# Drive and control mechanics for a coaxial turbine helicopter

## Who and why
We fly survey sensors for clients and build our own aircraft. We need the mechanics of a remotely piloted helicopter with two opposite rotors on one axis and no tail boom. Crews service it at the flying site.

## Goals
- 15 sets a year.
- Aircraft of 22 kg, pulling up to 2 g.
- Both rotors at 1,000 rpm, at least 200 mm apart.
- Blade pitch from -2 to +10 degrees together, with 7 degrees of cyclic either way on top, and yaw control in hover.
- If the engine stops, both rotors run on freely and in step.
- No single battery or switch fault may cut the controls.
- Engine change in 30 minutes with hand tools.
- 100 flight hours between overhauls.

## Limits
- 11 kg with engine and batteries.
- 900 mm long, 620 mm high, 170 mm wide below the rotors.
- Blade pull 2,300 N each. Pitching moment on every blade 1 N m steady, 3 N m in gusts.
- A body shell keeps rain off, but not dust.

## Must fit
- Our turbine: 7.5 kW at 16,300 rpm on an 8 mm stub, with its own clutch. Body 83 mm across, reaching 278 mm behind its mounting face; four M4 on 76 x 40 mm.
- Blades in sets of three: root 14 mm thick, 5 mm bolt.
- Airframe: four M5 on 32 x 56 mm under the mast, and two M4 points 112 mm apart, 140 mm behind it and 12 mm lower. Nothing may reach below those two.

## Cost and supply
- 7,000 euros a set without engine, radio, servos and batteries. No tooling that 15 sets cannot pay for.
- We have a general workshop for metal, sheet, composites, welding and printing. Regional firms offer castings, mouldings, gear cutting, heat treatment, grinding and circuit boards.

The designer's answer:

Heights are from the level of the two rear airframe points.

**1. What the power and the blades ask for**
7.5 kW at 1,000 rpm is 71.6 N m, or 36 N m a rotor before losses. The engine turns 16.3 times faster than the rotors. At 2 g each hub lifts 22 x 9.81 x 2 / 2 = 216 N.

**2. Getting the engine off the ground**
The engine lies behind the mast. The gearbox input is 46.5 mm up. An in-line planetary stage would put the engine there too, with its body 5 mm above the ground. A single spur pair of 5.6:1 needs a wheel of about 73 teeth; at module 1.5 its radius is 56 mm, which reaches below the limit. So two spur pairs climb to an engine axis at 120 mm: 13:29 and 12:30. With bevels of 12:35 the train is 16.27:1.

**3. Spur wheels that run dry**
Steel wheels would want oil and a second sealed housing, and add about 0.35 kg. Acetal wheels on steel pinions need neither, only a dry cover against dust, which serves cost and mass. The highest tooth forces are 4.4 N m / 9.75 mm = 450 N and 9.8 N m / 12 mm = 820 N. With a form factor of 0.44, the roots see 450 / (16 x 1.5 x 0.44) = 43 MPa and 820 / (20 x 2 x 0.44) = 47 MPa. That is for bursts; hover takes under half. Whether warm acetal stands this for 100 hours isn't shown; its tooth fatigue must be worked out, and the wheels widened if it falls short. The pressure angle is 25 degrees, because the limit for undercut is then 2 / sin²25° = 11.2 teeth.

**4. One pinion, two directions**
A bevel pinion between two facing wheels turns them in opposite directions and keeps them in step. Separate trains would need an idler and more bearings. The side forces of the two meshes cancel on the pinion. The teeth are straight, so an ordinary mill can cut them; spiral teeth would need a special machine. They are case-hardened 16MnCr5 in a sealed oil bath.

**5. Letting the rotors run on**
A roller freewheel sits inside the main gear. It is rated at 66 N m against 24.6 N m. At the engine it would carry less, but the falling rotors would have to drag both spur stages. One on each mast would let the rotors lose step.

**6. Two shafts and a rod in 20 mm**
The outer shaft is 20 x 2 mm tube, the inner 15 x 4 mm, both 42CrMo4. A 6 mm yaw rod runs through the middle. The inner wall is thick because it takes a 3 mm keyway for the upper hub. The 1 mm left under it sees about 36,000 / (2 x 95 x 1) = 190 MPa, the shaft's tightest section. Three pins of 4 mm and retaining compound hold each bevel wheel. The hubs stand 234 mm apart.

**7. Holding the blades**
Each blade grip turns on four ball bearings and a thrust bearing on a 10 mm steel spindle. The pull passes an M5 end screw (2,300 / 14.2 = 162 MPa) and an M4 cross bolt in double shear (2,300 / 17.6 = 131 MPa). Lift and drag at the blade bolt, 87 mm outside the hub, bend the spindle with 10.3 N m: 10,300 / 98 = 105 MPa. The grip is alike above and below, so one piece, turned over, serves both rotors.

**8. Moving six blades with five servos**
Two swashplates, joined by three tie rods, tilt and slide together. Rockers above the upper head double the travel of the long rods, and the yaw rod carries their pivots. It follows the collective, and a further 2.4 mm changes the upper rotor's pitch by 3 degrees for yaw. Slowing one rotor instead is impossible, as they are geared together.

A gust of 3 N m on a 45.9 mm pitch arm is 65 N. Three lower arms, and three upper ones doubled, load the swashplates with 9 x 65 = 590 N. Three servos with 14 mm arms would need 2.7 of their 3 N m. Four need 2.1 N m, so there are four, on bellcranks 90 degrees apart. The yaw servo needs 196 N x 57/54 x 11 mm = 2.3 N m.

These four stand on a deck ahead of the mast, with the yaw servo below it. Beside the frame, with outputs facing outward, they would fill the 170 mm before any link was fitted.

**9. A frame that sets the gear centres**
Two 3 mm plates of 6061, 60 mm apart, hold milled bearing blocks. A housing milled from solid would cost more stock and machining, and a casting needs patterns. Shoulder screws of 4 mm locate the blocks, in holes reamed with the gears in mesh. The nose is 2 mm phenolic laminate, which is light and insulates the electronics.

**10. Keeping the controls alive**
Two 6 V packs feed one rail, each through its own fuse, a switch that stays on if its control line opens, and an ideal diode against back-flow. Without the diodes a shorted pack would draw current through both fuses, and could blow the good pack's. A diode of 2 milliohms costs 25 x 0.002 = 0.05 V. All these sit on the switch board, which is drawn bare. Either pack can give the 25 A of five stalled servos, but its fuse is rated for no more. A third pack runs the engine controller. The engine's cables, and the fuel and gas lines to it, follow the frame's sides, and none crosses a turning joint.

**Making, at 15 sets a year**
- Outer shaft, bevel gears, gearbox housings: turned, then drilled or milled; the steel ones are ground on their seats.
- Inner shaft: sawn from tube, drilled, milled and ground.
- Spur gears: hobbed.
- Grips, rotor hubs, rings, levers: milled 7075. Bearing blocks: milled 6061.
- Side plates: laser-cut. Nose plates: routed.
- Bought: engine, servos, radio, batteries, bearings, seals, freewheel, ball links, screws.

**Assembly**
1. Bond and pin the wheels to their shafts, nest them, close the gearbox and slide in the pinion cartridge. Choose shims for backlash and end play.
2. Fit freewheel and main gear, one side plate, layshaft, blocks, the other plate and the engine mount. Set an engine pinion in mesh on an 8 mm bar, and ream for the shoulder screws.
3. Push the engine in from behind.
4. Thread on lower swashplate, lower head, upper swashplate and upper head; then yaw rod and mixer.
5. Add the nose, lines and servo links. Level the plates and set pitch.

**Service**
Once its lines are off, the engine draws out backward after four M4 screws. The bearings above the gearbox slide on their shafts, so the mast strips without opening the gearbox.

**Check against the brief**
- Volume: met; no piece needs a mould or die.
- Speed: met, 1,002 rpm at 16,300 rpm.
- Rotor spacing: met, 234 mm.
- Pitch: met, -2 to +12 degrees, with at least 8.7 degrees of cyclic at 8 degrees of tilt.
- Yaw: 3 degrees of difference; authority to be tested.
- 2 g, blade pull: not shown. The stresses above are nominal; notches, screw preload, fatigue, flapping moments and mast bending have to be worked out, and then need a whirl test.
- Pitching moments: met by calculation, 2.3 of 3 N m in gusts and 0.8 of 1 N m steady, before friction.
- Running on: met by the freewheel.
- Battery or switch fault: met by the circuit at the 4 A of normal running for a dead pack, a shorted pack or a failed switch, since either pack carries that alone and the diodes let none of it flow back. With all servos stalled it is open, as 25 A is the fuse's whole rating: the current must be measured and the fuses sized above it, within the packs' 30 A. The shorted pack is still to be tested. The receiver is still single.
- Engine change, 100 hours, dust: to be tested. The gearbox and the radial ball bearings are sealed; the spur teeth, the freewheel and the grips' thrust bearings are open. Before release a cover round the spur wheels must keep dust from the first two, and a seal in each grip from the third; the acetal's heat inside the cover is to be tested.
- Mass: 9.3 kg estimated, to be weighed.
- Size: met. 784 mm long with leads, about 552 mm high at full control travel, 152 mm wide at the exhaust.
- Engine, blade and airframe fits: met. 8 mm stub, M4 on 76 x 40 mm; 14 mm fork, 5 mm bolt; M5 on 32 x 56 mm, M4 points 112 mm apart, 140 mm behind and 12 mm lower.
- Nothing below the rear airframe points: met by nominal sizes, and to be tested on every set. The nose sides and the tray rails end 1 mm above that level. The yaw rod's lower stop allows full yaw down to -2 degrees of pitch; there the yaw lever clears the level by 0.75 mm under its pivot and by 1.0 mm at its fork, and the rod's foot by 1.3 mm. A stop for -3 degrees would sit 45.9 x sin 1° = 0.8 mm lower and leave the fork only 0.1 mm. Legs 0.3 mm short leave 0.75 - 0.3 = 0.45 mm for the frame's other tolerances.
- Cost: not costed; before release, quotes must be set against the 7,000 euros, with the special hobs for 25-degree teeth. Dry acetal wheels, straight bevels, flat plates and the shared grip serve it.

**Weak spots, all still open**
- With a quarter-turn lag, the two discs tilt 14 degrees apart. The radio turns the command by 23 degrees, so that their mean follows the stick. The room left between the blade tips has to be worked out.
- Four servos hold a plate that three would fix, so the fourth must be matched in the radio. Any strain between them adds to the 2.1 N m, and must be measured.
- There is no rotor brake, and I don't accept that: blades that run on can strike the crew. Before release the input shaft, which turns with the rotors, must reach out behind the rear bearing block and carry a brake there that can't close in flight; its torque and control have to be worked out.

Three changes required before release are not in the model yet: the spur wheel cover, the grip seals, and the brake with its longer input shaft.

design.py (build123d, millimetres) builds the pieces and their assembly, and ends with product, the parts list, where each made piece names the folder of its shop programs. Its other words: bodies: what moves as one, the first standing still; joins: how the copies of a body hold; joints: a tree, each at 0 in the pose drawn; loops: pins that close a linkage; couples: gears, screws, belts and cables; cables: drawn only; order: each copy with the way it comes from, and how far; show: about six seconds of the product at work; part_of: the larger machine; yearly: how many are made in a year; spec: the ratings, loads, sizes and flows of such a product; drives: what moves each axis; unit: two parts of one bought reducer or screw; tolerances: datums, sizes and fits that matter, by piece. Part 1 of 5:

FILE: design.py
"""Coaxial turbine helicopter mechanics: x points to the nose, z up the mast, the floor is z = 0."""
import math
from contextlib import contextmanager
from functools import cache

from build123d import *


# ---------------------------------------------------------------- sizes
# Fits and threads
PITCH = {3: 0.5, 4: 0.7, 5: 0.8, 6: 1.0, 8: 1.0, 10: 1.0, 14: 1.0}
CLEAR = {3: 3.4, 4: 4.5, 5: 5.5}
SLIP = 0.02  # off the shaft of a spigot or a bonded seat
RUN = 0.03  # play of a pivot, and off the mast shafts
TIGHT = 0.01  # interference of a bearing ring or a pin in its seat
REGISTER = 0.06  # off the spigots of the gearbox
EDGE = 0.3  # lead-in of bores, and broken edge of turned pieces
FITTED, FITTED_L, FITTED_THREAD = 4, 6, 7  # shoulder screws in reamed holes locate the bearing blocks between the side plates
PIVOT_BUSH, CRANK_BUSH = (4, 5.5, 6), (8, 10, 6)  # wrapped bushes ISO 3547: bore, outside, length

# Frame
INSIDE, PLATE = 60, 3  # between the side plates; their thickness
HALF, OUTSIDE = INSIDE / 2, INSIDE / 2 + PLATE
BLOCK = 8  # thickness of the cross blocks
MOUNT_X, MOUNT_R, MOUNT_BORE, MOUNT_SCREWS, MOUNT_SPAN = -148, 48, 73, (167, 76), (70, 172)
ENGINE_BOLTS = [(y, z) for y in (-38, 38) for z in (-20, 20)]
REAR_X, REAR_SCREWS, REAR_SPAN, REAR_FACES, REAR_RECESS = -99, (102, 58), (53, 108), (-104, -92), 4
CLUTCH_X, CLUTCH_SCREWS, CLUTCH_SPAN = -70, (157, 113), (105, 162)
FRONT_X, FRONT_SCREWS, FRONT_SPAN = -52, (101, 82), (74, 107)
FLOAT = 0.5  # room behind the outer ring of a floating bearing
TOWER_Z, TOWER_H, TOWER_L, TOWER_RING, TOWER_SCREW_X = 159, 9, 47, (42, 13), 20
FOOT_Z, FOOT_SCREWS = 16, (-60, -46)
BAR_X, BAR_Z, BAR_TOP, LEDGE = 51, 94, 99, 6
SPACER_X = -132
LEG_X, LEG_Y, LEG_D, LEG_L, SHELF, BRACKET_WEB, BRACKET_H = -140, 56, 10, 63, 8, 6, 20
PLATE_OUTLINE = [(-153, 174, 2), (-122, 173, 80), (-68, 162, 80), (-31, 160, 4), (-26, 168, 2), (26, 168, 3), (56, 101, 6), (56, 87, 2), (-41, 87, 4),
                 (-41, 11, 3), (-65, 11, 6), (-153, 67, 4), (-153, 81, 2), (-140, 81, 10), (-108, 93, 5), (-108, 152, 5), (-140, 161, 20), (-153, 161, 2)]
PLATE_WINDOWS = [[(-93, 147, 3), (-39, 147, 4), (-54, 117, 3), (-93, 117, 3)], [(-91, 106, 3), (-57, 106, 3), (-57, 20, 3), (-91, 40, 4)],
                 [(-129, 68, 2), (-105, 78, 2), (-105, 52, 2)], [(-17, 142, 5), (19, 142, 5), (37, 98, 3), (-36, 98, 3)]]

# Nose
CARBON = 2
TRAY_Z, DECK_Z, NOSE_Y = 12, 92, 70  # upper faces; half width
RAIL, RAIL_WALL = 9, 3  # the tray's rails and the nose sides end 1 mm over the floor
DECK_RAIL_X, DECK_RAIL_L, DECK_RAIL_SIDE, DECK_RAIL_FLAT = 123, 120, (-53, 0, 53), (-45, 7, 45)
TRAY_RAIL_X, TRAY_RAIL_L, TRAY_RAIL_SIDE, TRAY_RAIL_FLAT = 166, 134, (-61, 0, 61), (-54, 10, 54)
RAIL_HOLE = 5  # from the angle's corner
POST_X, POST_Y, POST_D = 64, 19, 8
NOSE_OUTLINE = [(59, 102, 3), (184, 102, 4), (239, 1, 3), (97, 1, 4)]
NOSE_WINDOWS = [[(91, 85, 1.6), (168, 85, 1.6), (140, 61, 1.6)], [(81, 78, 1.6), (132, 53, 1.6), (103, 17, 1.6)],
                [(152, 55, 1.6), (183, 82, 1.6), (213, 26, 1.6)], [(115, 17, 1.6), (145, 45, 1.6), (206, 17, 1.6)]]
DECK_HALF = [(56.5, NOSE_Y, 3), (205, NOSE_Y, 60), (242, 56, 4)]
TRAY_HALF = [(24, 4.5, 1), (24, 42, 5), (54, NOSE_Y, 12), (280, NOSE_Y, 90), (340, 42, 5)]
SERVICE_OUTLINE = [(-21, 34, 2), (21, 34, 2), (35, 58, 10), (29, 72, 8), (-11, 72, 6), (-21, 44, 6)]
TRAY_STUDS, FAR_SIDE_SCREWS = [(242, -53), (292, -53)], [(79, 66), (84.5, 51)]  # fixing points beside the controller, and beside the valves
GAS_AT, FILTER_AT = (-2, 63), (21, 60)
BOARD_X, BOARD_W, BOARD_L, BOARD_T, BOARD_LIFT, BOARD_SCREWS = 232, 26, 76, 1.6, 6, (-34, -9, 34)
BOARD_PLUG_X, BOARD_PLUGS, PLUG_PITCH = 8.3, (24, -24, 0), 7.2  # XT60: two packs in, receiver out

# Spur stages
PRESSURE, BACKLASH, FACE, MAIN_FACE = 25, 0.15, 16, 20  # the backlash is in modules
ENGINE_TEETH, LAY_TEETH, LAY_PINION_TEETH, MAIN_TEETH = 13, 29, 12, 30
MODULE = {**dict.fromkeys((ENGINE_TEETH, LAY_TEETH), 1.5), **dict.fromkeys((LAY_PINION_TEETH, MAIN_TEETH), 2)}
ENGINE_Z = 120
LAY_Z = ENGINE_Z - MODULE[LAY_TEETH] * (ENGINE_TEETH + LAY_TEETH) / 2
INPUT_Z = LAY_Z - MODULE[MAIN_TEETH] * (LAY_PINION_TEETH + MAIN_TEETH) / 2
LAY_GEAR_X, MAIN_GEAR_X, PINION_X = -95, -78, -103  # rear faces
STUB_D, PINION_HUB, PINION_L, PINION_PIN = 8, 7.5, 24.5, 3.5
LAY_SEAT, LAY_KEY, INPUT_KEY, HEAD_KEY = 12, (4, 14, 2.5), (4, 28, 2.5), (5, 28, 3)  # keys DIN 6885: width, length, depth in the shaft
LAY_HUB_D, LAY_FLANGE, LAY_RECESS, LAY_CIRCLE = 19, 32, 5, 13
HUB_D, HUB_FLANGE, HUB_WEB, HUB_CIRCLE = 36, 49, 3, 21
FREEWHEEL, FREEWHEEL_PLAY = (25, 32, 30), 0.2  # drawn-cup roller clutch HFL2530: bore, outside, width
HUB_TAIL_D, HUB_LIP, THRUST_D = 35, (29, 1), 34

# Reversing gearbox
CASE_D, CASE_BORE, CASE_Z, CASE_H, CASE_CIRCLE, CASE_FLAT = 88, 74, 21, 59, 40.5, 39.5
CASE_TOP = CASE_Z + CASE_H
BASE_D, SPIGOT, LID_T, LID_BLOCK, LID_L, LID_SCREW_X, LID_SCREW_Z = 92, 6, 6, 17, 76, 31, 91.5
LID_ANGLES = [22.5 + 45 * k for k in range(8)]
BASE_ANGLES = [side * a for a in (30, 70, 110, 150) for side in (1, -1)]
O_CORD, O_GROOVE, O_DEEP = 1.5, 2, 1.15
PLUG_Z, PLUG_SEAT = 34, 42.5  # the oil stands at the top of the sight glass, over the lower wheel's teeth
FILLER_AT, DRAIN_AT, DOWEL_AT = (-28, 0), (0, -32.5), (-41, 0)
AIRFRAME_BOLTS = [(x, y) for x in (-16, 16) for y in (-28, 28)]  # four M5 under the mast carry the airframe, and the legs steady it
CARTRIDGE_D, CARTRIDGE_FLANGE, CARTRIDGE_WEB, CARTRIDGE_BOLTS = 32, (37, 39), 4, [(y, z) for y in (-14, 14) for z in (-15.5, 15.5)]
CARTRIDGE_L, FACE_CORD, FACE_GROOVE, FACE_DEEP = 11.5, 1, 1.5, 0.75
BEVEL_MODULE, BEVEL_PINION, BEVEL_WHEEL, BEVEL_FACE, BEVEL_TIP, BEVEL_ROOT, BEVEL_BACKLASH = 2, 12, 35, 7.5, 1.6, 1.85, 0.15
CONE = BEVEL_MODULE / 2 * math.hypot(BEVEL_PINION, BEVEL_WHEEL)
TOE = 1 - BEVEL_FACE / CONE
JOURNAL_D, INPUT_D, INPUT_SHOULDER, JOURNAL_END = 15, 12, 37, 52
LOWER_WHEEL_PINS, UPPER_WHEEL_PINS, WHEEL_PIN = 44.5, 68.5, (4, 8)
FOOT_SHIM, WHEEL_SHIM, MAST_SHIM, END_PLAY = 1, 0.5, 0.5, 0.1  # shims come in steps of 0.1: the wheel and mast shims are chosen for the two backlashes, then the foot shim for the end play
DOG_D, DOG_HOLE, DOG_L, DOG_SCREW = 3.5, 3.6, 1.5, 6  # ISO 4028 M5: the dog enters the shaft and the shoulder bears on it

# Bearings and seals: bore, outside, width (ISO 15)
BEARINGS = {"624": (4, 13, 5), "688": (8, 16, 5), "698": (8, 19, 6), "6800": (10, 19, 5), "6802": (15, 24, 5), "6902": (15, 28, 7), "6804": (20, 32, 7),
            "6004": (20, 42, 12), "6806": (30, 42, 7), "6808": (40, 52, 7)}
SPHERICAL = {"GE20": (20, 35, 16, 12, 29), "GE15": (15, 26, 12, 9, 22)}  # bore, outside, ball width, ring width, sphere
FOOT_SEAL_Z, FOOT_BEARING_Z, MID_BEARING_Z, LID_BEARING_Z, LID_SEAL_Z, TOWER_BEARING_Z = 25.5, 29.5, 49.5, 76, 96, 164

# Mast
OUTER_D, OUTER_WALL, OUTER_Z, OUTER_L = 20, 2, 55.5, 248.5
INNER_D, INNER_WALL, INNER_Z, INNER_L = 15, 4, 25.5, 469.5
TUBE_LEAD, TUBE_EDGE = 1.4, {OUTER_D: EDGE, INNER_D: 0.8}  # length and depth of the tubes' lead-ins, over which seals and bearings go
BUSH_D, BUSH_SEAT = 8, 11  # of the yaw rod
ROD_D, ROD_Z, ROD_L, ROD_FLAT = 6, 14.5, 515.5, 2.6
GUIDE_PIN, GUIDE_SLOT_W, GUIDE_SCREW_L = (2, 14), 2.04, 6  # a pin ISO 8734 across the inner shaft runs in a slot of the yaw rod, and a set screw shuts it in
CARRIER_SEAT, CARRIER_FLAT = 4, 2.4  # the mixer sits on a flat of the rod
LOWER_Z, UPPER_Z, MIXER_Z = 252, 486, 530
LOWER_AZ, UPPER_AZ, POSE_PITCH = 192, 166, 4
THIRDS = (0, 120, 240)
SLEEVE_D, SLEEVE_H, SLEEVE_FLANGE, SLEEVE_WEB, SLEEVE_CIRCLE, SLEEVE_PINS = 38, 32, 55, 3, 23, 280
SLEEVE_BLEND, SLEEVE_DOGS, SLIT, CLAMP_X, CLAMP_ZS, CLAMP_SEAT = 2, (90, 180, 270), 1.5, 14.5, (276.5, 289.5), 5.5
COLLAR_H, COLLAR_CIRCLE, COLLAR_BOLTS = 15, 15.5, (75, 180, 285)  # the middle driver collar is bolted to the sleeve
NECK_D, NECK_L, GUIDE_Z = 30, 28, 454
KEY_AZ, KEY_Z, COLLAR_FLAT = 300, 467, (0.5, 6)  # the upper hub's key and the upper collar's flat lie in line
MAST_THREAD, TOP_FLANGE, TOP_THREAD_L, TOP_HOLES = 10, (20, 2.5), 8, 7.5  # the top bush is a hollow screw that draws the upper hub onto the shaft's end

# Heads
HUB_H, HUB_REACH, CROSS_BOLT_S = 24, 41, 21
CROSS_BOLTS = {"lower": (17, 40), "upper": (12, 30)}  # seat from the spindle's axis, length
LOWER_HUB_SIDE = [(HUB_REACH, 12.5, 0), (19, 20, 10)]
GRIP_ROOT, GRIP_W, GRIP_BEVEL, GRIP_TAPER, BLADE_BOLT_S, GRIP_TIP_R = 41.5, 22, 2.5, 86, 128, 9
FORK_GAP, FORK_S, BLADE_BOLT = 14, 91, 5  # blade root 14 thick, M5 bolt
GRIP_BORE, OUTER_BEARING_S, THRUST_S, ARM_SCREWS = 13.5, 71, 81.5, (56, 66)
GRIP_RELIEF, SUNK_HEAD = 16.5, 6.8
SPINDLE_S, SPINDLE_D, SPINDLE_CONE, SPINDLE_END = 13, 10, (66, 69.5), 86.6  # the grip keeps 0.1 of end play
SPINDLE_WASHER = (5.3, 15, 2)  # DIN 7349: it backs the thrust race under its balls
ARM_T, ARM_H, PITCH_R, PITCH_AZ = 4, 9, 53, 60
ROCKER_AZ, ROCKER_PIVOT, ROCKER_MID, ROCKER_TIP, ROCKER_W = 51, 15, 21, 42, 8

# Swashplates and drivers
LOWER_SWASH_Z, UPPER_SWASH_Z = 202, 341
FIXED_FLAT, ARM_ROOT, TIE_R, TIE_AZ, INNER_FLAT, LONG_ROD_AZ = 31.5, 28, 48, 88, 20, 14
LOWER_DRIVER_AZ, MIDDLE_DRIVER_AZ, UPPER_DRIVER_AZ = 273, 160, 74  # from the first grip of their rotor
LOWER_DRIVER_R, UPPER_DRIVER_PAD = 56, 25
LUG, GAP, CHEEK, PIVOT, LUG_END = 6.8, 7, 3, 4, 4.5  # a bushed lug in its fork, on a shoulder screw
LEVER_L, LEVER_H, LEVER_FORK = 20, 7, 8.5
LONG_LINK_L, SHORT_LINK_L, LINK_EYE, GUIDE_ROUND = 39, 30, 8.5, 12
GUIDE_SUNK, GUIDE_THREAD = 6, 4  # the guide link's shoulder screw has no fork, so its shoulder stands in a fitted seat
COLLARS = {"lower": (OUTER_D, 30, 34, 230), "middle": (OUTER_D, SLEEVE_D, 24, 304), "upper": (INNER_D, 24, 16, 373)}  # bore, outside, pivot radius, height

# Ball links, bellcranks, servos
BALL_D, STEM, BALL_TOP, EYE_D, EYE_T, EYE_L, ROD_IN, ROD_THREAD = 7, 5, 3, 10.5, 3.5, 17, 9, 10
CRANK_Z, CRANK_ARM, CRANK_T, CRANK_HUB, INNER_CRANK_X, CRANK_BOSS = 149, 26, 4, (13, 12.5), 12, 8
POST_FLANGE, CRANK_PLAY, CRANK_NECK = (14, 2.5), 0.1, 3.2
CRANK_FACE = POST_FLANGE[1] + CRANK_PLAY + CRANK_HUB[1]  # from the side plate to a crank's free face
POST_L, OUTER_CRANK_Y, INNER_CRANK_Y = CRANK_FACE + CRANK_PLAY, OUTSIDE + CRANK_FACE, HALF - CRANK_FACE
SERVO_L, SERVO_W, SERVO_HOLES, SERVO_SHAFT, SERVO_EAR, SERVO_UP, SERVO_DOWN = 55, 29, (61, 16), 14, 3.5, 14, 28
SERVO_XS, SERVO_Y, HORN_R, HORN_TOP = (107, 184), 36.5, 14, 24
YAW_Z, YAW_PIVOT, YAW_ARM, SLIDER_D, SLIDER_H, YAW_SLOT = 12, (57, 6), 54, 20, 7, (-59.3, -56.3)
YAW_FORK, YAW_SCREW_L, YAW_SCREW_HEAD = (3.3, 3.8), 12, (8, 0.9)  # the fork under and over its slot's middle; fork and foot screw stay over the floor
YAW_SERVO_AT, YAW_SERVO_LIFT, YAW_HORN_R, YAW_BRACKET_SCREWS = (110, -2.6), 30, 11, (13, 20)
RECEIVER, CONTROLLER, GYRO, PACK, ENGINE_PACK = (60, 40, 16), (58, 40, 11), (24, 27, 20), (106, 44, 19), (66, 34, 22)
YAW_SERVO_HOLES = [(x, y) for x in (-14.65, 34.85) for y in (-5, 5)]

# Travel
COLLECTIVE, TILT, CYCLIC, YAW_PITCH = (-2, 12), 8, 12, 3  # degrees; CYCLIC is the most that tilt and yaw add to the pitch
PITCH_RANGE = [COLLECTIVE[0] - CYCLIC - POSE_PITCH, COLLECTIVE[1] + CYCLIC - POSE_PITCH]
LIFT_RANGE, YAW_RANGE = [-6.5, 7], [-7.3, 9.3]  # the yaw rod follows the lift, and goes beyond it for yaw
CRANK_RANGE, SERVO_RANGE, YAW_SERVO_RANGE = [-28, 28], [-59, 59], [-50, 45]
TILT_RANGE, DRIVER_RANGE = {"tilt": [-TILT - 1, TILT + 1], "lean": [-TILT - 1, TILT + 1], "turn": [-2, 2]}, [-52, 52]

X, Y, Z = Vector(1, 0, 0), Vector(0, 1, 0), Vector(0, 0, 1)


# ---------------------------------------------------------------- features
HOLES = []  # the hole table of the piece being built: kind, diameter, mouth, direction, depth, through


def polar(r, angle, z=0.0):
    return Vector(r * math.cos(math.radians(angle)), r * math.sin(math.radians(angle)), z)


def swung(points, angle):
    """Corners (x, y, radius) turned about the origin."""
    c, s = math.cos(math.radians(angle)), math.sin(math.radians(angle))
    return [(p[0] * c - p[1] * s, p[0] * s + p[1] * c, *p[2:]) for p in points]


def both_sides(half):
    """An outline from its half on the +y side."""
    return half + [(p[0], -p[1], *p[2:]) for p in reversed(half) if p[1]]


def outline(points, plane=Plane.XY):
    """The sketch through corners (x, y) or (x, y, radius)."""
    corners = []
    for before, p, after in zip(points[-1:] + points[:-1], points, points[1:] + points[:1]):
        here = Vector(p[0], p[1])
        if len(p) < 3 or not p[2]:
            corners.append([here])
            continue
        a, b = (Vector(*before[:2]) - here).normalized(), (Vector(*after[:2]) - here).normalized()
        half = math.radians(a.get_angle(b)) / 2
        run = p[2] / math.tan(half)
        corners.append([here + a * run, here + (a + b).normalized() * (p[2] / math.sin(half) - p[2]), here + b * run])
    edges = []
    for corner, following in zip(corners, corners[1:] + corners[:1]):
        if len(corner) == 3:
            edges.append(Edge.make_three_point_arc(*corner))
        if (following[0] - corner[-1]).length > 1e-6:
            edges.append(Edge.make_line(corner[-1], following[0]))
    return plane.location * Face(Wire(edges))


def oblong(x0, x1, y0, y1, r=0):
    return [(x0, y0, r), (x1, y0, r), (x1, y1, r), (x0, y1, r)]


def hexagon(flats):
    return [tuple(polar(flats / math.sqrt(3), 60 * k))[:2] for k in range(6)]


def slab(points, low, high, plane=Plane.XY, mode=Mode.ADD):
    """Extrudes an outline between two heights over its plane."""
    extrude(outline(points, plane.offset(low)), high - low, plane.z_dir, mode=mode)


def disc(d, low, high, plane=Plane.XY, mode=Mode.ADD):
    add(Solid.make_cylinder(d / 2, high - low, plane.offset(low)), mode=mode)


def rod(d, start, way, length, mode=Mode.ADD):
    disc(d, 0, length, Plane(start, z_dir=way), mode)


def seat(size, bonded=False):
    """The bore that a bearing is pressed or bonded into."""
    return {**BEARINGS, **SPHERICAL}[size][1] + (SLIP if bonded else -TIGHT)


def broken(profile, size=EDGE):
    """A turned section (r, z) with its square outer corners chamfered."""
    area = sum(a[0] * b[1] - a[1] * b[0] for a, b in zip(profile, profile[1:] + profile[:1]))
    out = []
    for before, p, after in zip(profile[-1:] + profile[:-1], profile, profile[1:] + profile[:1]):
        a, b = Vector(before[0] - p[0], before[1] - p[1]), Vector(after[0] - p[0], after[1] - p[1])
        if p[0] and abs(a.dot(b)) < 1e-6 and b.cross(a).Z * area > 0 and min(a.length, b.length) > 2.5 * size:
            out += [(p[0] + v.X * size, p[1] + v.Y * size) for v in (a.normalized(), b.normalized())]
        else:
            out.append(p)
    return out


def turned(profile, axis=Axis.Z, mode=Mode.ADD):
    """Revolves a section (r, place along the axis)."""
    if axis == Axis.Z:
        revolve(outline(profile, Plane.XZ), axis, mode=mode)
    else:
        revolve(outline([(p[1], p[0], *p[2:]) for p in profile]), axis, mode=mode)


def ring(bore, outside, low, high):
    return [(bore / 2, low), (outside / 2, low), (outside / 2, high), (bore / 2, high)]


def sink(steps, at, way):
    """Takes away a stepped round (r, depth) below a point."""
    section = [(0, 0), *steps] + ([(0, steps[-1][1])] if steps[-1][0] else [])
    add(Plane(at, z_dir=way).location * Solid.revolve(outline(section, Plane.XZ), 360, Axis.Z), mode=Mode.SUBTRACT)


def drill(d, at, way, depth, through=True, kind="drill"):
    """A hole; kind: drill, ream, or flat for one with a flat floor."""
    HOLES.append((kind, d, tuple(Vector(at)), tuple(Vector(way)), depth, through))
    point = [] if through or kind == "flat" else [(0, depth + 0.3 * d)]
    sink([(d / 2, 0), (d / 2, depth), *point], at, way)


def ream(d, at, way, depth):
    drill(d, at, way, depth, kind="ream")


def counterbore(d, at, way, depth):
    drill(d, at, way, depth, False, "flat")


def lead_in(d, at, way, size=EDGE):
    """Chamfers the mouth of a bore."""
    HOLES.append(("lead", d, tuple(Vector(at)), tuple(Vector(way)), size, False))
    sink([(d / 2 + size, 0), (d / 2 - 0.1, size + 0.1)], at, way)


def bore_through(d, at, way, depth):
    """A reamed hole with a lead-in at each end."""
    ream(d, at, way, depth)
    lead_in(d, at, way)
    lead_in(d, Vector(at) + Vector(way) * depth, -Vector(way))


def bore_seat(d, at, way, depth):
    counterbore(d, at, way, depth)
    lead_in(d, at, way)


def tap(d, at, way, depth, through=False):
    """A metric thread, plain at its major diameter; a blind one has its core hole three pitches deeper."""
    HOLES.append(("tap", d, tuple(Vector(at)), tuple(Vector(way)), depth, through))
    core, floor = d - PITCH[d], depth + 3 * PITCH[d]
    sink([(d / 2, 0), (d / 2, depth)] + ([] if through else [(core / 2, depth), (core / 2, floor), (0, floor + 0.3 * core)]), at, way)


def pivot_holes(at):
    """In a fork across y: the shoulder passes one cheek and its thread takes the other."""
    at = Vector(at)
    ream(PIVOT + RUN, at + Y * (GAP / 2 + CHEEK), -Y, CHEEK)
    tap(3, at - Y * (GAP / 2 + CHEEK), Y, CHEEK, True)


def bush_hole(middle, way, width=LUG):
    """In a lug, for a pivot's bush, which goes in that way."""
    mouth = Vector(middle) - way * width / 2
    ream(PIVOT_BUSH[1], mouth, way, width)
    lead_in(PIVOT_BUSH[1], mouth, way)


def fitted_thread(at, way):
    """For a shoulder screw that comes through a side plate: its shoulder stops short of the reamed hole's floor."""
    drill(FITTED, at, way, FITTED_L - PLATE + 1, False, "ream")
    lead_in(FITTED, at, way)
    tap(3, at, way, FITTED_L - PLATE + FITTED_THREAD + 1)


def facing(angle):
    """The plane through the z axis that faces that way; its y is z."""
    return Plane((0, 0, 0), x_dir=polar(1, angle + 90), z_dir=polar(1, angle))


def key_seat(key, d, middle, angle=0):
    """A closed keyway in a shaft along z."""
    width, length, depth = key
    slab(oblong(-width / 2, width / 2, middle - length / 2, middle + length / 2, width / 2), d / 2 - depth, d, facing(angle), Mode.SUBTRACT)


def keyway_to(key, d):
    """From a hub's axis to the floor of its keyway."""
    return d / 2 + key[0] - key[2] + 0.3


def keyway(key, d, low, high, angle=0):
    slab(swung(oblong(0, keyway_to(key, d), -key[0] / 2, key[0] / 2), angle), low, high, mode=Mode.SUBTRACT)


def half_tooth(teeth, module, r, backlash, pressure_angle=20):
    """Half the angle that an involute tooth takes up at radius r."""
    pressure = math.radians(pressure_angle)
    roll = math.acos(min(module * teeth / 2 * math.cos(pressure) / r, 1))
    return (math.pi / 2 - backlash / module) / teeth + math.tan(pressure) - pressure - math.tan(roll) + roll


def spur_teeth(teeth, low, high):
    """Extrudes a solid gear with involute teeth, the first on +x."""
    module = MODULE[teeth]
    pitch = module * teeth / 2
    root, tip = pitch - 1.25 * module, pitch + module
    start = max(root, pitch * math.cos(math.radians(PRESSURE)))
    radii = [start + (tip - start) * k * k / 16 for k in range(5)]
    edges = []
    for k in range(teeth):
        at = lambda r, side, k=k: polar(r, 360 * k / teeth + side * math.degrees(half_tooth(teeth, module, r, BACKLASH * module / 2, PRESSURE)), low)
        edges += [Edge.make_spline([at(r, side) for r in radii]) for side in (-1, 1)]
        edges.append(Edge.make_three_point_arc(at(tip, -1), at(tip, 0), at(tip, 1)))
        edges.append(Edge.make_three_point_arc(at(root, 1), polar(root, 360 * (k + 0.5) / teeth, low), at(root, -1, k + 1)))
        if start > root:
            edges += [Edge.make_line(at(root, side), at(start, side)) for side in (-1, 1)]
    extrude(Face(Wire(edges)), high - low, Z)


def on_cone(teeth, share, height):
    """(r, distance behind the apex) on a bevel gear: share of the cone distance, height over the pitch cone at the heel."""
    sin = teeth * BEVEL_MODULE / 2 / CONE
    cos = math.sqrt(1 - sin * sin)
    return share * (CONE * sin + height * cos), share * (CONE * cos - height * sin)


def bevel_flank(teeth):
    """A gap's flank at the heel, root to tip: (half width, height over the pitch cone), by Tredgold's equivalent spur gear."""
    virtual = teeth * CONE / on_cone(teeth, 1, 0)[1]
    pitch, play = virtual * BEVEL_MODULE / 2, BEVEL_BACKLASH if teeth == BEVEL_WHEEL else 0
    heights = [-BEVEL_ROOT, -0.8, -0.4, 0, 0.5, 1, BEVEL_TIP, BEVEL_TIP + 0.4]
    angles = [math.pi / virtual - half_tooth(virtual, BEVEL_MODULE, pitch + h, play) for h in heights]
    flank = [((pitch + h) * math.sin(a), (pitch + h) * math.cos(a) - pitch) for h, a in zip(heights, angles)]
    return [(flank[0][0], -BEVEL_ROOT), *flank[1:]]


def bevel_teeth(teeth, first_gap):
    """Cuts the gaps of a straight bevel gear whose apex is the origin and whose body lies toward -z."""
    wires = []
    for share in (TOE - 0.03, 1.03):
        sides = [[Vector(on_cone(teeth, share, h)[0], side * w * share, -on_cone(teeth, share, h)[1]) for w, h in bevel_flank(teeth)] for side in (1, -1)]
        wires.append(Wire([Edge.make_spline(sides[0]), Edge.make_line(sides[0][-1], sides[1][-1]), Edge.make_spline(sides[1][::-1]), Edge.make_line(sides[1][0], sides[0][0])]))
    gap = Solid.make_loft(wires, ruled=True)
    add([gap.rotate(Axis.Z, first_gap + 360 * k / teeth) for k in range(teeth)], mode=Mode.SUBTRACT)


def bevel_rim(teeth):
    """The blank at the teeth: under the toe, toe tip, heel tip, under the heel. The toe is turned square."""
    under, toe, heel, back = [(on_cone(teeth, *c)[0], -on_cone(teeth, *c)[1]) for c in [(TOE, -BEVEL_ROOT - 1.2), (TOE, BEVEL_TIP), (1, BEVEL_TIP), (1, -BEVEL_ROOT - 2.5)]]
    return [(toe[0], under[1]) if teeth == BEVEL_WHEEL else (0, toe[1]), toe, heel, back]


def hanging(angle):
    """The upright plane through the mast at that angle; its normal points clockwise."""
    return Plane((0, 0, 0), x_dir=polar(1, angle), z_dir=polar(1, angle - 90))


# ---------------------------------------------------------------- frame
FITTED_SCREWS = {"lid": [(s * LID_SCREW_X, LID_SCREW_Z) for s in (-1, 1)], "front": [(FRONT_X, z) for z in FRONT_SCREWS], "rear": [(REAR_X, z) for z in REAR_SCREWS],
                 "clutch": [(CLUTCH_X, z) for z in CLUTCH_SCREWS], "tower": [(s * TOWER_SCREW_X, TOWER_Z + TOWER_H / 2) for s in (-1, 1)], "mount": [(MOUNT_X, MOUNT_SCREWS[0])]}
PLAIN_SCREWS = {"foot": [(x, FOOT_Z) for x in FOOT_SCREWS], "bar": [(BAR_X, BAR_Z)], "leg": [(x, MOUNT_SCREWS[1]) for x in (MOUNT_X, SPACER_X)]}


@cache
def make_side_plate():
    with BuildPart() as plate:
        slab(PLATE_OUTLINE, 0, PLATE)
        for window in PLATE_WINDOWS:
            slab(window, 0, PLATE, mode=Mode.SUBTRACT)
        for x in (-CRANK_ARM, -INNER_CRANK_X, INNER_CRANK_X, CRANK_ARM):
            drill(CLEAR[4], (x, CRANK_Z, PLATE), -Z, PLATE)
        for x, z in sum(PLAIN_SCREWS.values(), []):
            drill(CLEAR[3], (x, z, PLATE), -Z, PLATE)
        for x, z in sum(FITTED_SCREWS.values(), []):
            ream(FITTED, (x, z, PLATE), -Z, PLATE)
    return plate.part


def side_threads(heights):
    for y in heights:
        for side in (-1, 1):
            fitted_thread((side * HALF, y, 0), X * -side)


@cache
def make_engine_mount():
    low, high = (z - ENGINE_Z for z in MOUNT_SPAN)
    with BuildPart() as mount:
        with BuildSketch() as shape:
            Circle(MOUNT_R)
            with Locations((0, -35)):
                Rectangle(2 * MOUNT_R, MOUNT_R, align=(Align.CENTER, Align.MAX), mode=Mode.SUBTRACT)  # clears the plates' lower arms
            with Locations((0, (low + high) / 2)):
                Rectangle(INSIDE, high - low)
            fillet([v for v in shape.vertices() if abs(abs(v.X) - HALF) < 0.01 and low + 1 < v.Y < high - 1], 1.6)
            Circle(MOUNT_BORE / 2, mode=Mode.SUBTRACT)
        extrude(amount=BLOCK / 2, both=True)
        for x, y in ENGINE_BOLTS:
            drill(CLEAR[4], (x, y, BLOCK / 2), -Z, BLOCK)
        side_threads([MOUNT_SCREWS[0] - ENGINE_Z])
        for side in (-1, 1):
            tap(3, (side * HALF, MOUNT_SCREWS[1] - ENGINE_Z, 0), X * -side, 9)
    return mount.part


def seat_698(y, face, back, floats=False):
    """A seat that opens toward +z. A floating ring slides in it, and has room behind."""
    bore, outside, width = BEARINGS["698"]
    drill(outside - 4, (0, y, face), -Z, face - back)
    bore_seat(seat("698", floats), (0, y, face), -Z, width + FLOAT * floats)


@cache
def make_rear_block():
    """Locates the layshaft, whose gear runs in its recess; the input shaft's tail floats in its tongue."""
    (low, high), (back, face), tail = (z - LAY_Z for z in REAR_SPAN), (x - REAR_X for x in REAR_FACES), INPUT_Z - LAY_Z
    half = [(10, tail - 13.5, 8), (22, low, 6), (HALF, low, 1), (HALF, high, 1)]
    with BuildPart() as block:
        slab(half + [(-x, y, r) for x, y, r in half[::-1]], back, face)
        slab(oblong(-12, 12, high - 4, high + 10, 5.5), back, face, mode=Mode.SUBTRACT)  # the engine pinion passes here
        disc(2 * tip_r(LAY_TEETH) + 2, face - REAR_RECESS, face, mode=Mode.SUBTRACT)
        seat_698(0, face - REAR_RECESS, back)
        seat_698(tail, face, back, True)
        side_threads([z - LAY_Z for z in REAR_SCREWS])
    return block.part


@cache
def make_front_block():
    with BuildPart() as block:
        slab(oblong(-HALF, HALF, *(z - LAY_Z for z in FRONT_SPAN), 1), -BLOCK / 2, BLOCK / 2)
        seat_698(0, BLOCK / 2, -BLOCK / 2, True)
        side_threads([z - LAY_Z for z in FRONT_SCREWS])
    return block.part


@cache
def make_clutch_block():
    (low, high), window = (z - ENGINE_Z for z in CLUTCH_SPAN), (13, 31)
    with BuildPart() as block:
        slab(oblong(-HALF, HALF, low, high, 1), -BLOCK / 2, BLOCK / 2)
        slab(oblong(-22, 22, *window, 5.5), -BLOCK / 2, BLOCK / 2, mode=Mode.SUBTRACT)
        seat_698(0, BLOCK / 2, -BLOCK / 2)
        side_threads([z - ENGINE_Z for z in CLUTCH_SCREWS])
        tap(3, Y * high, -Y, 7)
    return block.part


@cache
def make_tower_block():
    outside = BEARINGS["6804"][1]
    with BuildPart() as tower:
        slab(oblong(-TOWER_L / 2, TOWER_L / 2, -HALF, HALF, 1), 0, TOWER_H)
        disc(TOWER_RING[0], 0, TOWER_RING[1])
        drill(outside - 4, Z * TOWER_RING[1], -Z, TOWER_RING[1])
        bore_seat(seat("6804"), Z * TOWER_RING[1], -Z, TOWER_RING[1] - TOWER_BEARING_Z + TOWER_Z)
        for x in (-TOWER_SCREW_X, TOWER_SCREW_X):
            for side in (-1, 1):
                fitted_thread((x, side * HALF, TOWER_H / 2), Y * -side)
    return tower.part


@cache
def make_foot_block():
    front, ear = MAIN_GEAR_X + MAIN_FACE + 1.5, 21.5  # the main gear runs in the notch
    with BuildPart() as foot:
        slab(both_sides([(front, ear, 5.5), (-65, ear, 1), (-65, HALF, 1), (-40, HALF, 1)]), -BLOCK / 2, BLOCK / 2)
        disc(BASE_D + 1, -BLOCK / 2, BLOCK / 2, mode=Mode.SUBTRACT)
        for side in (-1, 1):
            tap(3, (FOOT_SCREWS[0], side * HALF, 0), Y * -side, HALF - ear + 1.5, True)
            tap(3, (FOOT_SCREWS[1], side * HALF, 0), Y * -side, 8)
    return foot.part


LEDGE_Z = DECK_Z - CARBON - LEDGE


@cache
def make_cross_bar():
    """Its ledge lies between the servo deck and the deck's posts, and takes the servos' push into the side plates."""
    low, ledge = LEDGE_Z - BAR_Z, LEDGE_Z + LEDGE - BAR_Z
    with BuildPart() as bar:
        slab(oblong(-BLOCK / 2, POST_X - BAR_X + 5, -HALF, HALF, 1), low, BAR_TOP - BAR_Z)
        slab(oblong(BLOCK / 2, 30, -INSIDE, INSIDE), ledge, 10, mode=Mode.SUBTRACT)
        for side in (-1, 1):
            drill(CLEAR[3], (POST_X - BAR_X, side * POST_Y, ledge), -Z, LEDGE)
            tap(3, Y * HALF * side, Y * -side, 9)
    return bar.part


def post_section(d, length):
    return broken(ring(0, d, 0, length))


def post(d, length, thread, ends):
    with BuildPart() as pillar:
        turned(post_section(d, length))
        for top in ends:
            tap(thread, Z * length * top, Z * (1 - 2 * top), 3 * thread)
    return pillar.part


@cache
def make_rear_spacer():
    return post(POST_D, INSIDE, 3, (0, 1))


@cache
def make_deck_post():
    return post(POST_D, LEDGE_Z - TRAY_Z, 3, (0, 1))


@cache
def make_leg():
    return post(LEG_D, LEG_L, 4, (0, 1))  # the lower thread takes the airframe's screw


@cache
def make_leg_bracket():
    reach = LEG_Y - OUTSIDE
    with BuildPart() as bracket:
        slab([(-13, 0), (13, 0), (13, BRACKET_WEB + 3, 4), (6, reach + 6, 3), (-6, reach + 6, 3), (-13, BRACKET_WEB + 3, 4)], 0, SHELF)
        slab(oblong(-13, 13, 0, BRACKET_WEB), SHELF, BRACKET_H)
        drill(CLEAR[4], (0, reach, SHELF), -Z, SHELF)
        for x in (MOUNT_X, SPACER_X):
            drill(CLEAR[3], (x - LEG_X, 0, MOUNT_SCREWS[1] - LEG_L), Y, BRACKET_WEB)
    return bracket.part


# ---------------------------------------------------------------- nose
def servo_screws():
    return [(x + i * SERVO_HOLES[0] / 2, s * SERVO_Y + j * SERVO_HOLES[1] / 2) for x in SERVO_XS for s in (-1, 1) for i in (-1, 1) for j in (-1, 1)]


def rail_screws(middle, places, turn):
    """(x, y) of the screws into the flats of two rails, one of them turned end for end."""
    return [(middle + side * turn * x, side * (NOSE_Y - RAIL_HOLE)) for side in (-1, 1) for x in places]


def carbon_plate(shape, holes, windows=(), large=()):
    with BuildPart() as plate:
        slab(shape, 0, CARBON)
        for window in windows:
            slab(window, 0, CARBON, mode=Mode.SUBTRACT)
        for d, (x, y) in [*[(CLEAR[3], h) for h in holes], *large]:
            drill(d, (x, y, CARBON), -Z, CARBON)
    return plate.part


POSTS = [(POST_X, side * POST_Y) for side in (-1, 1)]
TRAY_BOLTS = [tuple(polar(CASE_CIRCLE, a))[:2] for a in BASE_ANGLES[:2]]
YAW_SERVO_POSTS = [(YAW_SERVO_AT[0] + x, YAW_SERVO_AT[1] + y) for x, y in YAW_SERVO_HOLES]
LEAD_HOLE = (146, 0)


@cache
def make_servo_deck():
    w, h = (SERVO_L + 0.6) / 2, (SERVO_W + 0.6) / 2
    windows = [oblong(x - w, x + w, s * SERVO_Y - h, s * SERVO_Y + h, 1.6) for x in SERVO_XS for s in (-1, 1)]
    holes = servo_screws() + POSTS + rail_screws(DECK_RAIL_X, DECK_RAIL_FLAT, -1) + [(BOARD_X, y) for y in BOARD_SCREWS]
    return carbon_plate(both_sides(DECK_HALF), holes, windows, [(10, LEAD_HOLE)])


@cache
def make_tray():
    shape = both_sides([(YAW_PIVOT[0] + 8, 4.5, 1.6), *TRAY_HALF])  # slotted for the yaw lever
    holes = POSTS + TRAY_BOLTS + TRAY_STUDS + YAW_SERVO_POSTS + rail_screws(TRAY_RAIL_X, TRAY_RAIL_FLAT, 1) + [(YAW_PIVOT[0] + x, 0) for x in YAW_BRACKET_SCREWS]
    return carbon_plate(shape, holes)


NOSE_SCREWS = [(DECK_RAIL_X + x, DECK_Z + RAIL_HOLE) for x in DECK_RAIL_SIDE] + [(TRAY_RAIL_X + x, TRAY_Z - CARBON - RAIL_HOLE) for x in TRAY_RAIL_SIDE]


@cache
def make_nose_side():
    return carbon_plate(NOSE_OUTLINE, NOSE_SCREWS, NOSE_WINDOWS)


@cache
def make_far_nose_side():
    return carbon_plate(NOSE_OUTLINE, NOSE_SCREWS + FAR_SIDE_SCREWS, NOSE_WINDOWS)


@cache
def make_service_bracket():
    return carbon_plate(SERVICE_OUTLINE, [tuple(polar(CASE_CIRCLE, a))[:2] for a in LID_ANGLES[1:3]], large=[(6, GAS_AT), (14, FILTER_AT)])


def angle_rail(length, side, flat):
    with BuildPart() as rail:
        slab([(0, 0), (RAIL, 0), (RAIL, RAIL_WALL), (RAIL_WALL, RAIL_WALL), (RAIL_WALL, RAIL), (0, RAIL)], -length / 2, length / 2, Plane.YZ)
        for x in side:
            tap(3, (x, 0, RAIL_HOLE), Y, RAIL_WALL, True)
        for x in flat:
            tap(3, (x, RAIL_HOLE, 0), Z, RAIL_WALL, True)
    return rail.part


@cache
def make_deck_rail():
    return angle_rail(DECK_RAIL_L, DECK_RAIL_SIDE, DECK_RAIL_FLAT)


@cache
def make_tray_rail():
    return angle_rail(TRAY_RAIL_L, TRAY_RAIL_SIDE, TRAY_RAIL_FLAT)


@cache
def make_switch_board():
    with BuildPart() as board:
        slab(oblong(-BOARD_W / 2, BOARD_W / 2, -BOARD_L / 2, BOARD_L / 2), 0, BOARD_T)
        for y in BOARD_SCREWS:
            drill(3.2, (0, y, BOARD_T), -Z, BOARD_T)
    return board.part


# ---------------------------------------------------------------- spur stages
def tip_r(teeth):
    return MODULE[teeth] * (teeth / 2 + 1)


PINION_SECTION = [(STUB_D / 2 + EDGE, 0), (PINION_HUB, 0), (PINION_HUB, PINION_L - FACE - 1), (tip_r(ENGINE_TEETH), PINION_L - FACE - 1), (tip_r(ENGINE_TEETH), PINION_L), (STUB_D / 2, PINION_L),
                  (STUB_D / 2, EDGE)]


@cache
def make_engine_pinion():
    with BuildPart() as pinion:
        spur_teeth(ENGINE_TEETH, PINION_L - FACE - 1, PINION_L)
        disc(2 * PINION_HUB, 0, PINION_L)
        disc(STUB_D, 0, PINION_L, mode=Mode.SUBTRACT)
        lead_in(STUB_D, (0, 0, 0), Z)
        drill(3, (0, PINION_HUB, PINION_PIN), -Y, 2 * PINION_HUB)
    return pinion.part


LAY_PINION_END = FRONT_X - BLOCK / 2 - LAY_GEAR_X - 1.5
LAY_BEARING_X = REAR_FACES[1] - REAR_RECESS - BEARINGS["698"][2]


def layshaft_section(pinion):
    """z = 0 is the lay gear's rear face; pinion: the radius at the teeth."""
    rear, front, hub, r = LAY_BEARING_X - LAY_GEAR_X, LAY_PINION_END + 1.5, (LAY_SEAT - SLIP) / 2, (8 - SLIP) / 2
    return [(0, rear), (r - EDGE, rear), (r, rear + EDGE), (r, 0), (hub - EDGE, 0), (hub, EDGE), (hub, FACE), (pinion, FACE), (pinion, LAY_PINION_END), (5.5, LAY_PINION_END),
            (5.5, front), (r, front), (r, front + 6 - EDGE), (r - EDGE, front + 6), (0, front + 6)]


@cache
def make_layshaft():
    with BuildPart() as shaft:
        turned(layshaft_section(8))
        spur_teeth(LAY_PINION_TEETH, FACE, LAY_PINION_END)
        key_seat(LAY_KEY, LAY_SEAT, FACE / 2)
    return shaft.part


SIXTHS = range(0, 360, 60)
LAY_HUB_SECTION = broken([(LAY_SEAT / 2, 0), ((LAY_HUB_D - SLIP) / 2, 0), ((LAY_HUB_D - SLIP) / 2, LAY_RECESS - HUB_WEB), (LAY_FLANGE / 2, LAY_RECESS - HUB_WEB), (LAY_FLANGE / 2, LAY_RECESS),
                          ((LAY_HUB_D - SLIP) / 2, LAY_RECESS), ((LAY_HUB_D - SLIP) / 2, FACE), (LAY_SEAT / 2, FACE)])


@cache
def make_lay_hub():
    with BuildPart() as hub:
        turned(LAY_HUB_SECTION)
        keyway(LAY_KEY, LAY_SEAT, 0, FACE)
        for a in SIXTHS:
            drill(3.2, polar(LAY_CIRCLE, a, LAY_RECESS - HUB_WEB), Z, HUB_WEB)
    return hub.part


def lay_gear_bore(outside):
    """The section between the stepped bore and that radius."""
    return [(LAY_FLANGE / 2 + 0.5, 0), (outside, 0), (outside, FACE), (LAY_HUB_D / 2, FACE), (LAY_HUB_D / 2, LAY_RECESS), (LAY_FLANGE / 2 + 0.5, LAY_RECESS)]


@cache
def make_lay_gear():
    with BuildPart() as gear:
        spur_teeth(LAY_TEETH, 0, FACE)
        turned(lay_gear_bore(tip_r(LAY_TEETH) + 1), mode=Mode.INTERSECT)
        for a in SIXTHS:
            tap(3, polar(LAY_CIRCLE, a, FACE), -Z, FACE - LAY_RECESS, True)
    return gear.part


@cache
def make_main_gear():
    with BuildPart() as gear:
        spur_teeth(MAIN_TEETH, 0, MAIN_FACE)
        disc(HUB_D, 0, MAIN_FACE, mode=Mode.SUBTRACT)
        for a in SIXTHS:
            tap(3, polar(HUB_CIRCLE, a, MAIN_FACE), -Z, 11)
    return gear.part


HUB_L = MAIN_FACE + HUB_WEB
HUB_TAIL = HUB_L - FREEWHEEL[2] - HUB_LIP[1]  # z = 0 is the main gear's rear face
FREEWHEEL_SEAT = (FREEWHEEL[1] - 2 * TIGHT) / 2
GEAR_HUB_SECTION = broken([(HUB_LIP[0] / 2, HUB_TAIL), (HUB_TAIL_D / 2, HUB_TAIL), (HUB_TAIL_D / 2, -1), ((HUB_D - SLIP) / 2, 0), ((HUB_D - SLIP) / 2, MAIN_FACE), (HUB_FLANGE / 2, MAIN_FACE),
                           (HUB_FLANGE / 2, HUB_L), (FREEWHEEL_SEAT, HUB_L), (FREEWHEEL_SEAT, HUB_TAIL + HUB_LIP[1]), (HUB_LIP[0] / 2, HUB_TAIL + HUB_LIP[1])])


@cache
def make_gear_hub():
    with BuildPart() as hub:
        turned(GEAR_HUB_SECTION)
        for a in SIXTHS:
            drill(3.2, polar(HUB_CIRCLE, a, HUB_L), -Z, HUB_WEB)
    return hub.part


RACE_R, RACE_SPAN, RACE_END = (FREEWHEEL[0] - TIGHT) / 2, (HUB_TAIL - FREEWHEEL_PLAY, HUB_L + FREEWHEEL_PLAY), -JOURNAL_END - MAIN_GEAR_X
RACE_SECTION = broken([(INPUT_D / 2, RACE_SPAN[0]), (RACE_R - 0.5, RACE_SPAN[0]), (RACE_R, RACE_SPAN[0] + 1), (RACE_R, RACE_SPAN[1] - 0.6), (RACE_R + 0.6, RACE_SPAN[1]), (THRUST_D / 2, RACE_SPAN[1]),
                       (THRUST_D / 2, RACE_END), (INPUT_D / 2, RACE_END)])
TAIL_X = REAR_FACES[1] - MAIN_GEAR_X
THRUST_SECTION = broken([(4.02, TAIL_X), (5.5, TAIL_X), (5.5, RACE_SPAN[0] - 2), (THRUST_D / 2, RACE_SPAN[0] - 2), (THRUST_D / 2, RACE_SPAN[0]), (4.02, RACE_SPAN[0])])


@cache
def make_freewheel_race():
    """Keyed to the input shaft; the freewheel runs on it, between its flange and the thrust collar."""
    with BuildPart() as race:
        turned(RACE_SECTION)
        keyway(INPUT_KEY, INPUT_D, RACE_SPAN[0], RACE_END)
    return race.part


@cache
def make_thrust_collar():
    return plain_turned(THRUST_SECTION)


# ---------------------------------------------------------------- reversing gearbox
CASE_SECTION = broken(ring(CASE_BORE, CASE_D, 0, CASE_H), 0.5)


@cache
def make_gearbox_case():
    axis = INPUT_Z - CASE_Z
    with BuildPart() as case:
        turned(CASE_SECTION)
        slab(oblong(-CASE_D, -CASE_FLAT, -CASE_D / 2, CASE_D / 2), axis - CARTRIDGE_FLANGE[1] / 2 - 0.5, axis + CARTRIDGE_FLANGE[1] / 2 + 0.5, mode=Mode.SUBTRACT)
        ream(CARTRIDGE_D, (-CASE_FLAT, 0, axis), X, 8)
        lead_in(CARTRIDGE_D, (-CASE_FLAT, 0, axis), X)
        for y, z in CARTRIDGE_BOLTS:
            tap(3, (-CASE_FLAT, y, axis + z), X, 7, True)
        counterbore(16, (0, -CASE_D / 2, PLUG_Z - CASE_Z), Y, CASE_D / 2 - PLUG_SEAT)
        tap(10, (0, -PLUG_SEAT, PLUG_Z - CASE_Z), Y, 7, True)  # M10 x 1
        for a in LID_ANGLES:
            tap(3, polar(CASE_CIRCLE, a, CASE_H), -Z, 9)
        for a in BASE_ANGLES:
            tap(3, polar(CASE_CIRCLE, a), Z, 11)
        drill(3 - TIGHT, (*DOWEL_AT, CASE_H), -Z, 6, False, "ream")
    return case.part


def spigot(way):
    """The case's register with its O-ring groove, from the joint face outward."""
    r, low, high = (CASE_BORE - REGISTER) / 2, (SPIGOT - O_GROOVE) / 2, (SPIGOT + O_GROOVE) / 2
    return [(x, way * z) for x, z in [(r, 0), (r, low), (CASE_BORE / 2 - O_DEEP, low), (CASE_BORE / 2 - O_DEEP, high), (r, high), (r, SPIGOT - 0.5), (r - 0.5, SPIGOT)]]


def base_section():
    """z = 0 is the joint face."""
    floor, seal, bearing, r, bore = TRAY_Z - CASE_Z, FOOT_SEAL_Z - CASE_Z, FOOT_BEARING_Z - CASE_Z, BASE_D / 2, seat("6902") / 2
    top = bearing + BEARINGS["6902"][2]
    return [(30, SPIGOT), (28.5, seal + 3), (17, seal + 3), (17, top), (bore + EDGE, top), (bore, top - EDGE), (bore, bearing), (10.5, bearing), (10.5, seal + 3), (11.5, seal + 3), (11.5, seal + EDGE), (11.5 + EDGE, seal),
            (25, seal), (25, floor), (r - EDGE, floor), (r, floor + EDGE), (r, -EDGE), (r - EDGE, 0), *spigot(1)]

@cache
def make_gearbox_base():
    with BuildPart() as base:
        turned(base_section())
        slab(oblong(15, BASE_D, -5.5, 5.5), TRAY_Z - CASE_Z, -1.5, mode=Mode.SUBTRACT)  # way of the yaw lever
        for a in BASE_ANGLES:
            drill(CLEAR[3], polar(CASE_CIRCLE, a, TRAY_Z - CASE_Z), Z, CASE_Z - TRAY_Z)
        for x, y in AIRFRAME_BOLTS:
            tap(5, (x, y, TRAY_Z - CASE_Z), Z, 9)
        drill(5 - PITCH[5], (*DRAIN_AT, TRAY_Z - CASE_Z), Z, CASE_Z + SPIGOT - TRAY_Z)
        tap(5, (*DRAIN_AT, TRAY_Z - CASE_Z), Z, 8)
    return base.part


def lid_section(corner):
    """corner: the radius of the block between the side plates."""
    shoulder, seal, top, bore = LID_BEARING_Z + 12 - CASE_TOP, LID_SEAL_Z - CASE_TOP, LID_SEAL_Z + 5 - CASE_TOP, seat("6004") / 2
    return [*spigot(-1)[::-1], (CASE_D / 2 - EDGE, 0), (CASE_D / 2, EDGE), (CASE_D / 2, LID_T + 1), (corner, LID_T + 1), (corner, LID_BLOCK), (20, LID_BLOCK), (17.5, top), (15 + EDGE, top),
            (15, top - EDGE), (15, seal), (13, seal), (13, shoulder + 3), (18, shoulder + 3), (18, shoulder), (bore, shoulder), (bore, 0.5 - SPIGOT), (bore + 0.5, -SPIGOT)]


LID_CORNER = 47


@cache
def make_gearbox_lid():
    with BuildPart() as lid:
        turned(lid_section(LID_CORNER))
        for k in range(4):
            slab(swung(oblong((LID_L / 2, HALF)[k % 2], 60, -60, 60), 90 * k), LID_T, LID_BLOCK, mode=Mode.SUBTRACT)
        for a in LID_ANGLES:
            if abs(polar(CASE_CIRCLE, a).Y) < HALF:
                counterbore(6.5, polar(CASE_CIRCLE, a, LID_BLOCK), -Z, LID_BLOCK - LID_T)
            drill(CLEAR[3], polar(CASE_CIRCLE, a, LID_T), -Z, LID_T)
        for x in (-LID_SCREW_X, LID_SCREW_X):
            for side in (-1, 1):
                fitted_thread((x, side * HALF, LID_SCREW_Z - CASE_TOP), Y * -side)
        ream(3 + SLIP, (*DOWEL_AT, LID_T), -Z, LID_T)  # the dowel squares the input shaft to the side plates
        drill(8 - PITCH[8], (*FILLER_AT, LID_BLOCK), -Z, LID_BLOCK + SPIGOT)
        tap(8, (*FILLER_AT, LID_BLOCK), -Z, 8)  # M8 x 1
    return lid.part


CARTRIDGE_R = (CARTRIDGE_D - SLIP) / 2


def cartridge_section(flange):
    """z = 0 seats on the case, +z points away from the mast."""
    nose, r, bore = INPUT_SHOULDER - CASE_FLAT, CARTRIDGE_R, seat("6902") / 2
    shoulder = nose + BEARINGS["6902"][2]
    return broken([(bore, nose), (r, nose), (r, 0), (flange, 0), (flange, CARTRIDGE_WEB), (16, CARTRIDGE_WEB), (16, CARTRIDGE_L), (12, CARTRIDGE_L), (12, CARTRIDGE_L - 5), (11.5, CARTRIDGE_L - 5),
                   (11.5, shoulder), (bore, shoulder)])


@cache
def make_input_housing():
    w, h = CARTRIDGE_FLANGE[0] / 2, CARTRIDGE_FLANGE[1] / 2
    with BuildPart() as housing:
        turned(cartridge_section(26))
        slab(oblong(-w, w, -h, h, 3.5), -10, 20, mode=Mode.INTERSECT)
        turned(ring(2 * CARTRIDGE_R, 2 * (CARTRIDGE_R + FACE_GROOVE), 0, FACE_DEEP), mode=Mode.SUBTRACT)  # for an O-ring
        for x, y in CARTRIDGE_BOLTS:
            drill(CLEAR[3], (x, y, CARTRIDGE_WEB), -Z, CARTRIDGE_WEB)
    return housing.part


CLIP_Z, CLIP_GROOVE, STEP_Z, TAIL_END = INPUT_SHOULDER + BEARINGS["6902"][2], 14.3, -MAIN_GEAR_X - HUB_TAIL, BEARINGS["698"][2] - REAR_FACES[1]  # groove DIN 471
JOURNAL_R, INPUT_R, TAIL_R = (JOURNAL_D + TIGHT) / 2, (INPUT_D - SLIP) / 2, (8 - SLIP) / 2
INPUT_KEY_X, CENTRE_HOLE = -(JOURNAL_END + STEP_Z) / 2, 1.5


def bevel_pinion_section():
    r, end = JOURNAL_R, -TAIL_END
    return [*bevel_rim(BEVEL_PINION)[:3], (9, 1 - INPUT_SHOULDER), (9, -INPUT_SHOULDER), (r, -INPUT_SHOULDER), (r, -CLIP_Z), (CLIP_GROOVE / 2, -CLIP_Z), (CLIP_GROOVE / 2, -CLIP_Z - 1.1), (r, -CLIP_Z - 1.1),
            (r, 1 - JOURNAL_END), (r - EDGE, -JOURNAL_END), (INPUT_R, -JOURNAL_END), (INPUT_R, 0.5 - STEP_Z), (INPUT_R - 0.5, -STEP_Z), (TAIL_R, -STEP_Z), (TAIL_R, end + 0.5), (TAIL_R - 0.5, end), (0, end)]


@cache
def make_bevel_pinion():
    with BuildPart() as pinion:
        turned(bevel_pinion_section())
        bevel_teeth(BEVEL_PINION, 0)
        key_seat(INPUT_KEY, INPUT_D, INPUT_KEY_X)
        sink([(CENTRE_HOLE, 0), (0, CENTRE_HOLE)], Z * -TAIL_END, Z)
    return pinion.part


FOOT_SHIM_Z = FOOT_BEARING_Z + BEARINGS["6902"][2]
WHEEL_SEAT, WHEEL_TOP, WHEEL_HUBS, LOWER_DISH = FOOT_SHIM_Z + FOOT_SHIM + END_PLAY - INPUT_Z, MID_BEARING_Z - WHEEL_SHIM - INPUT_Z, (12.5, 16), 22
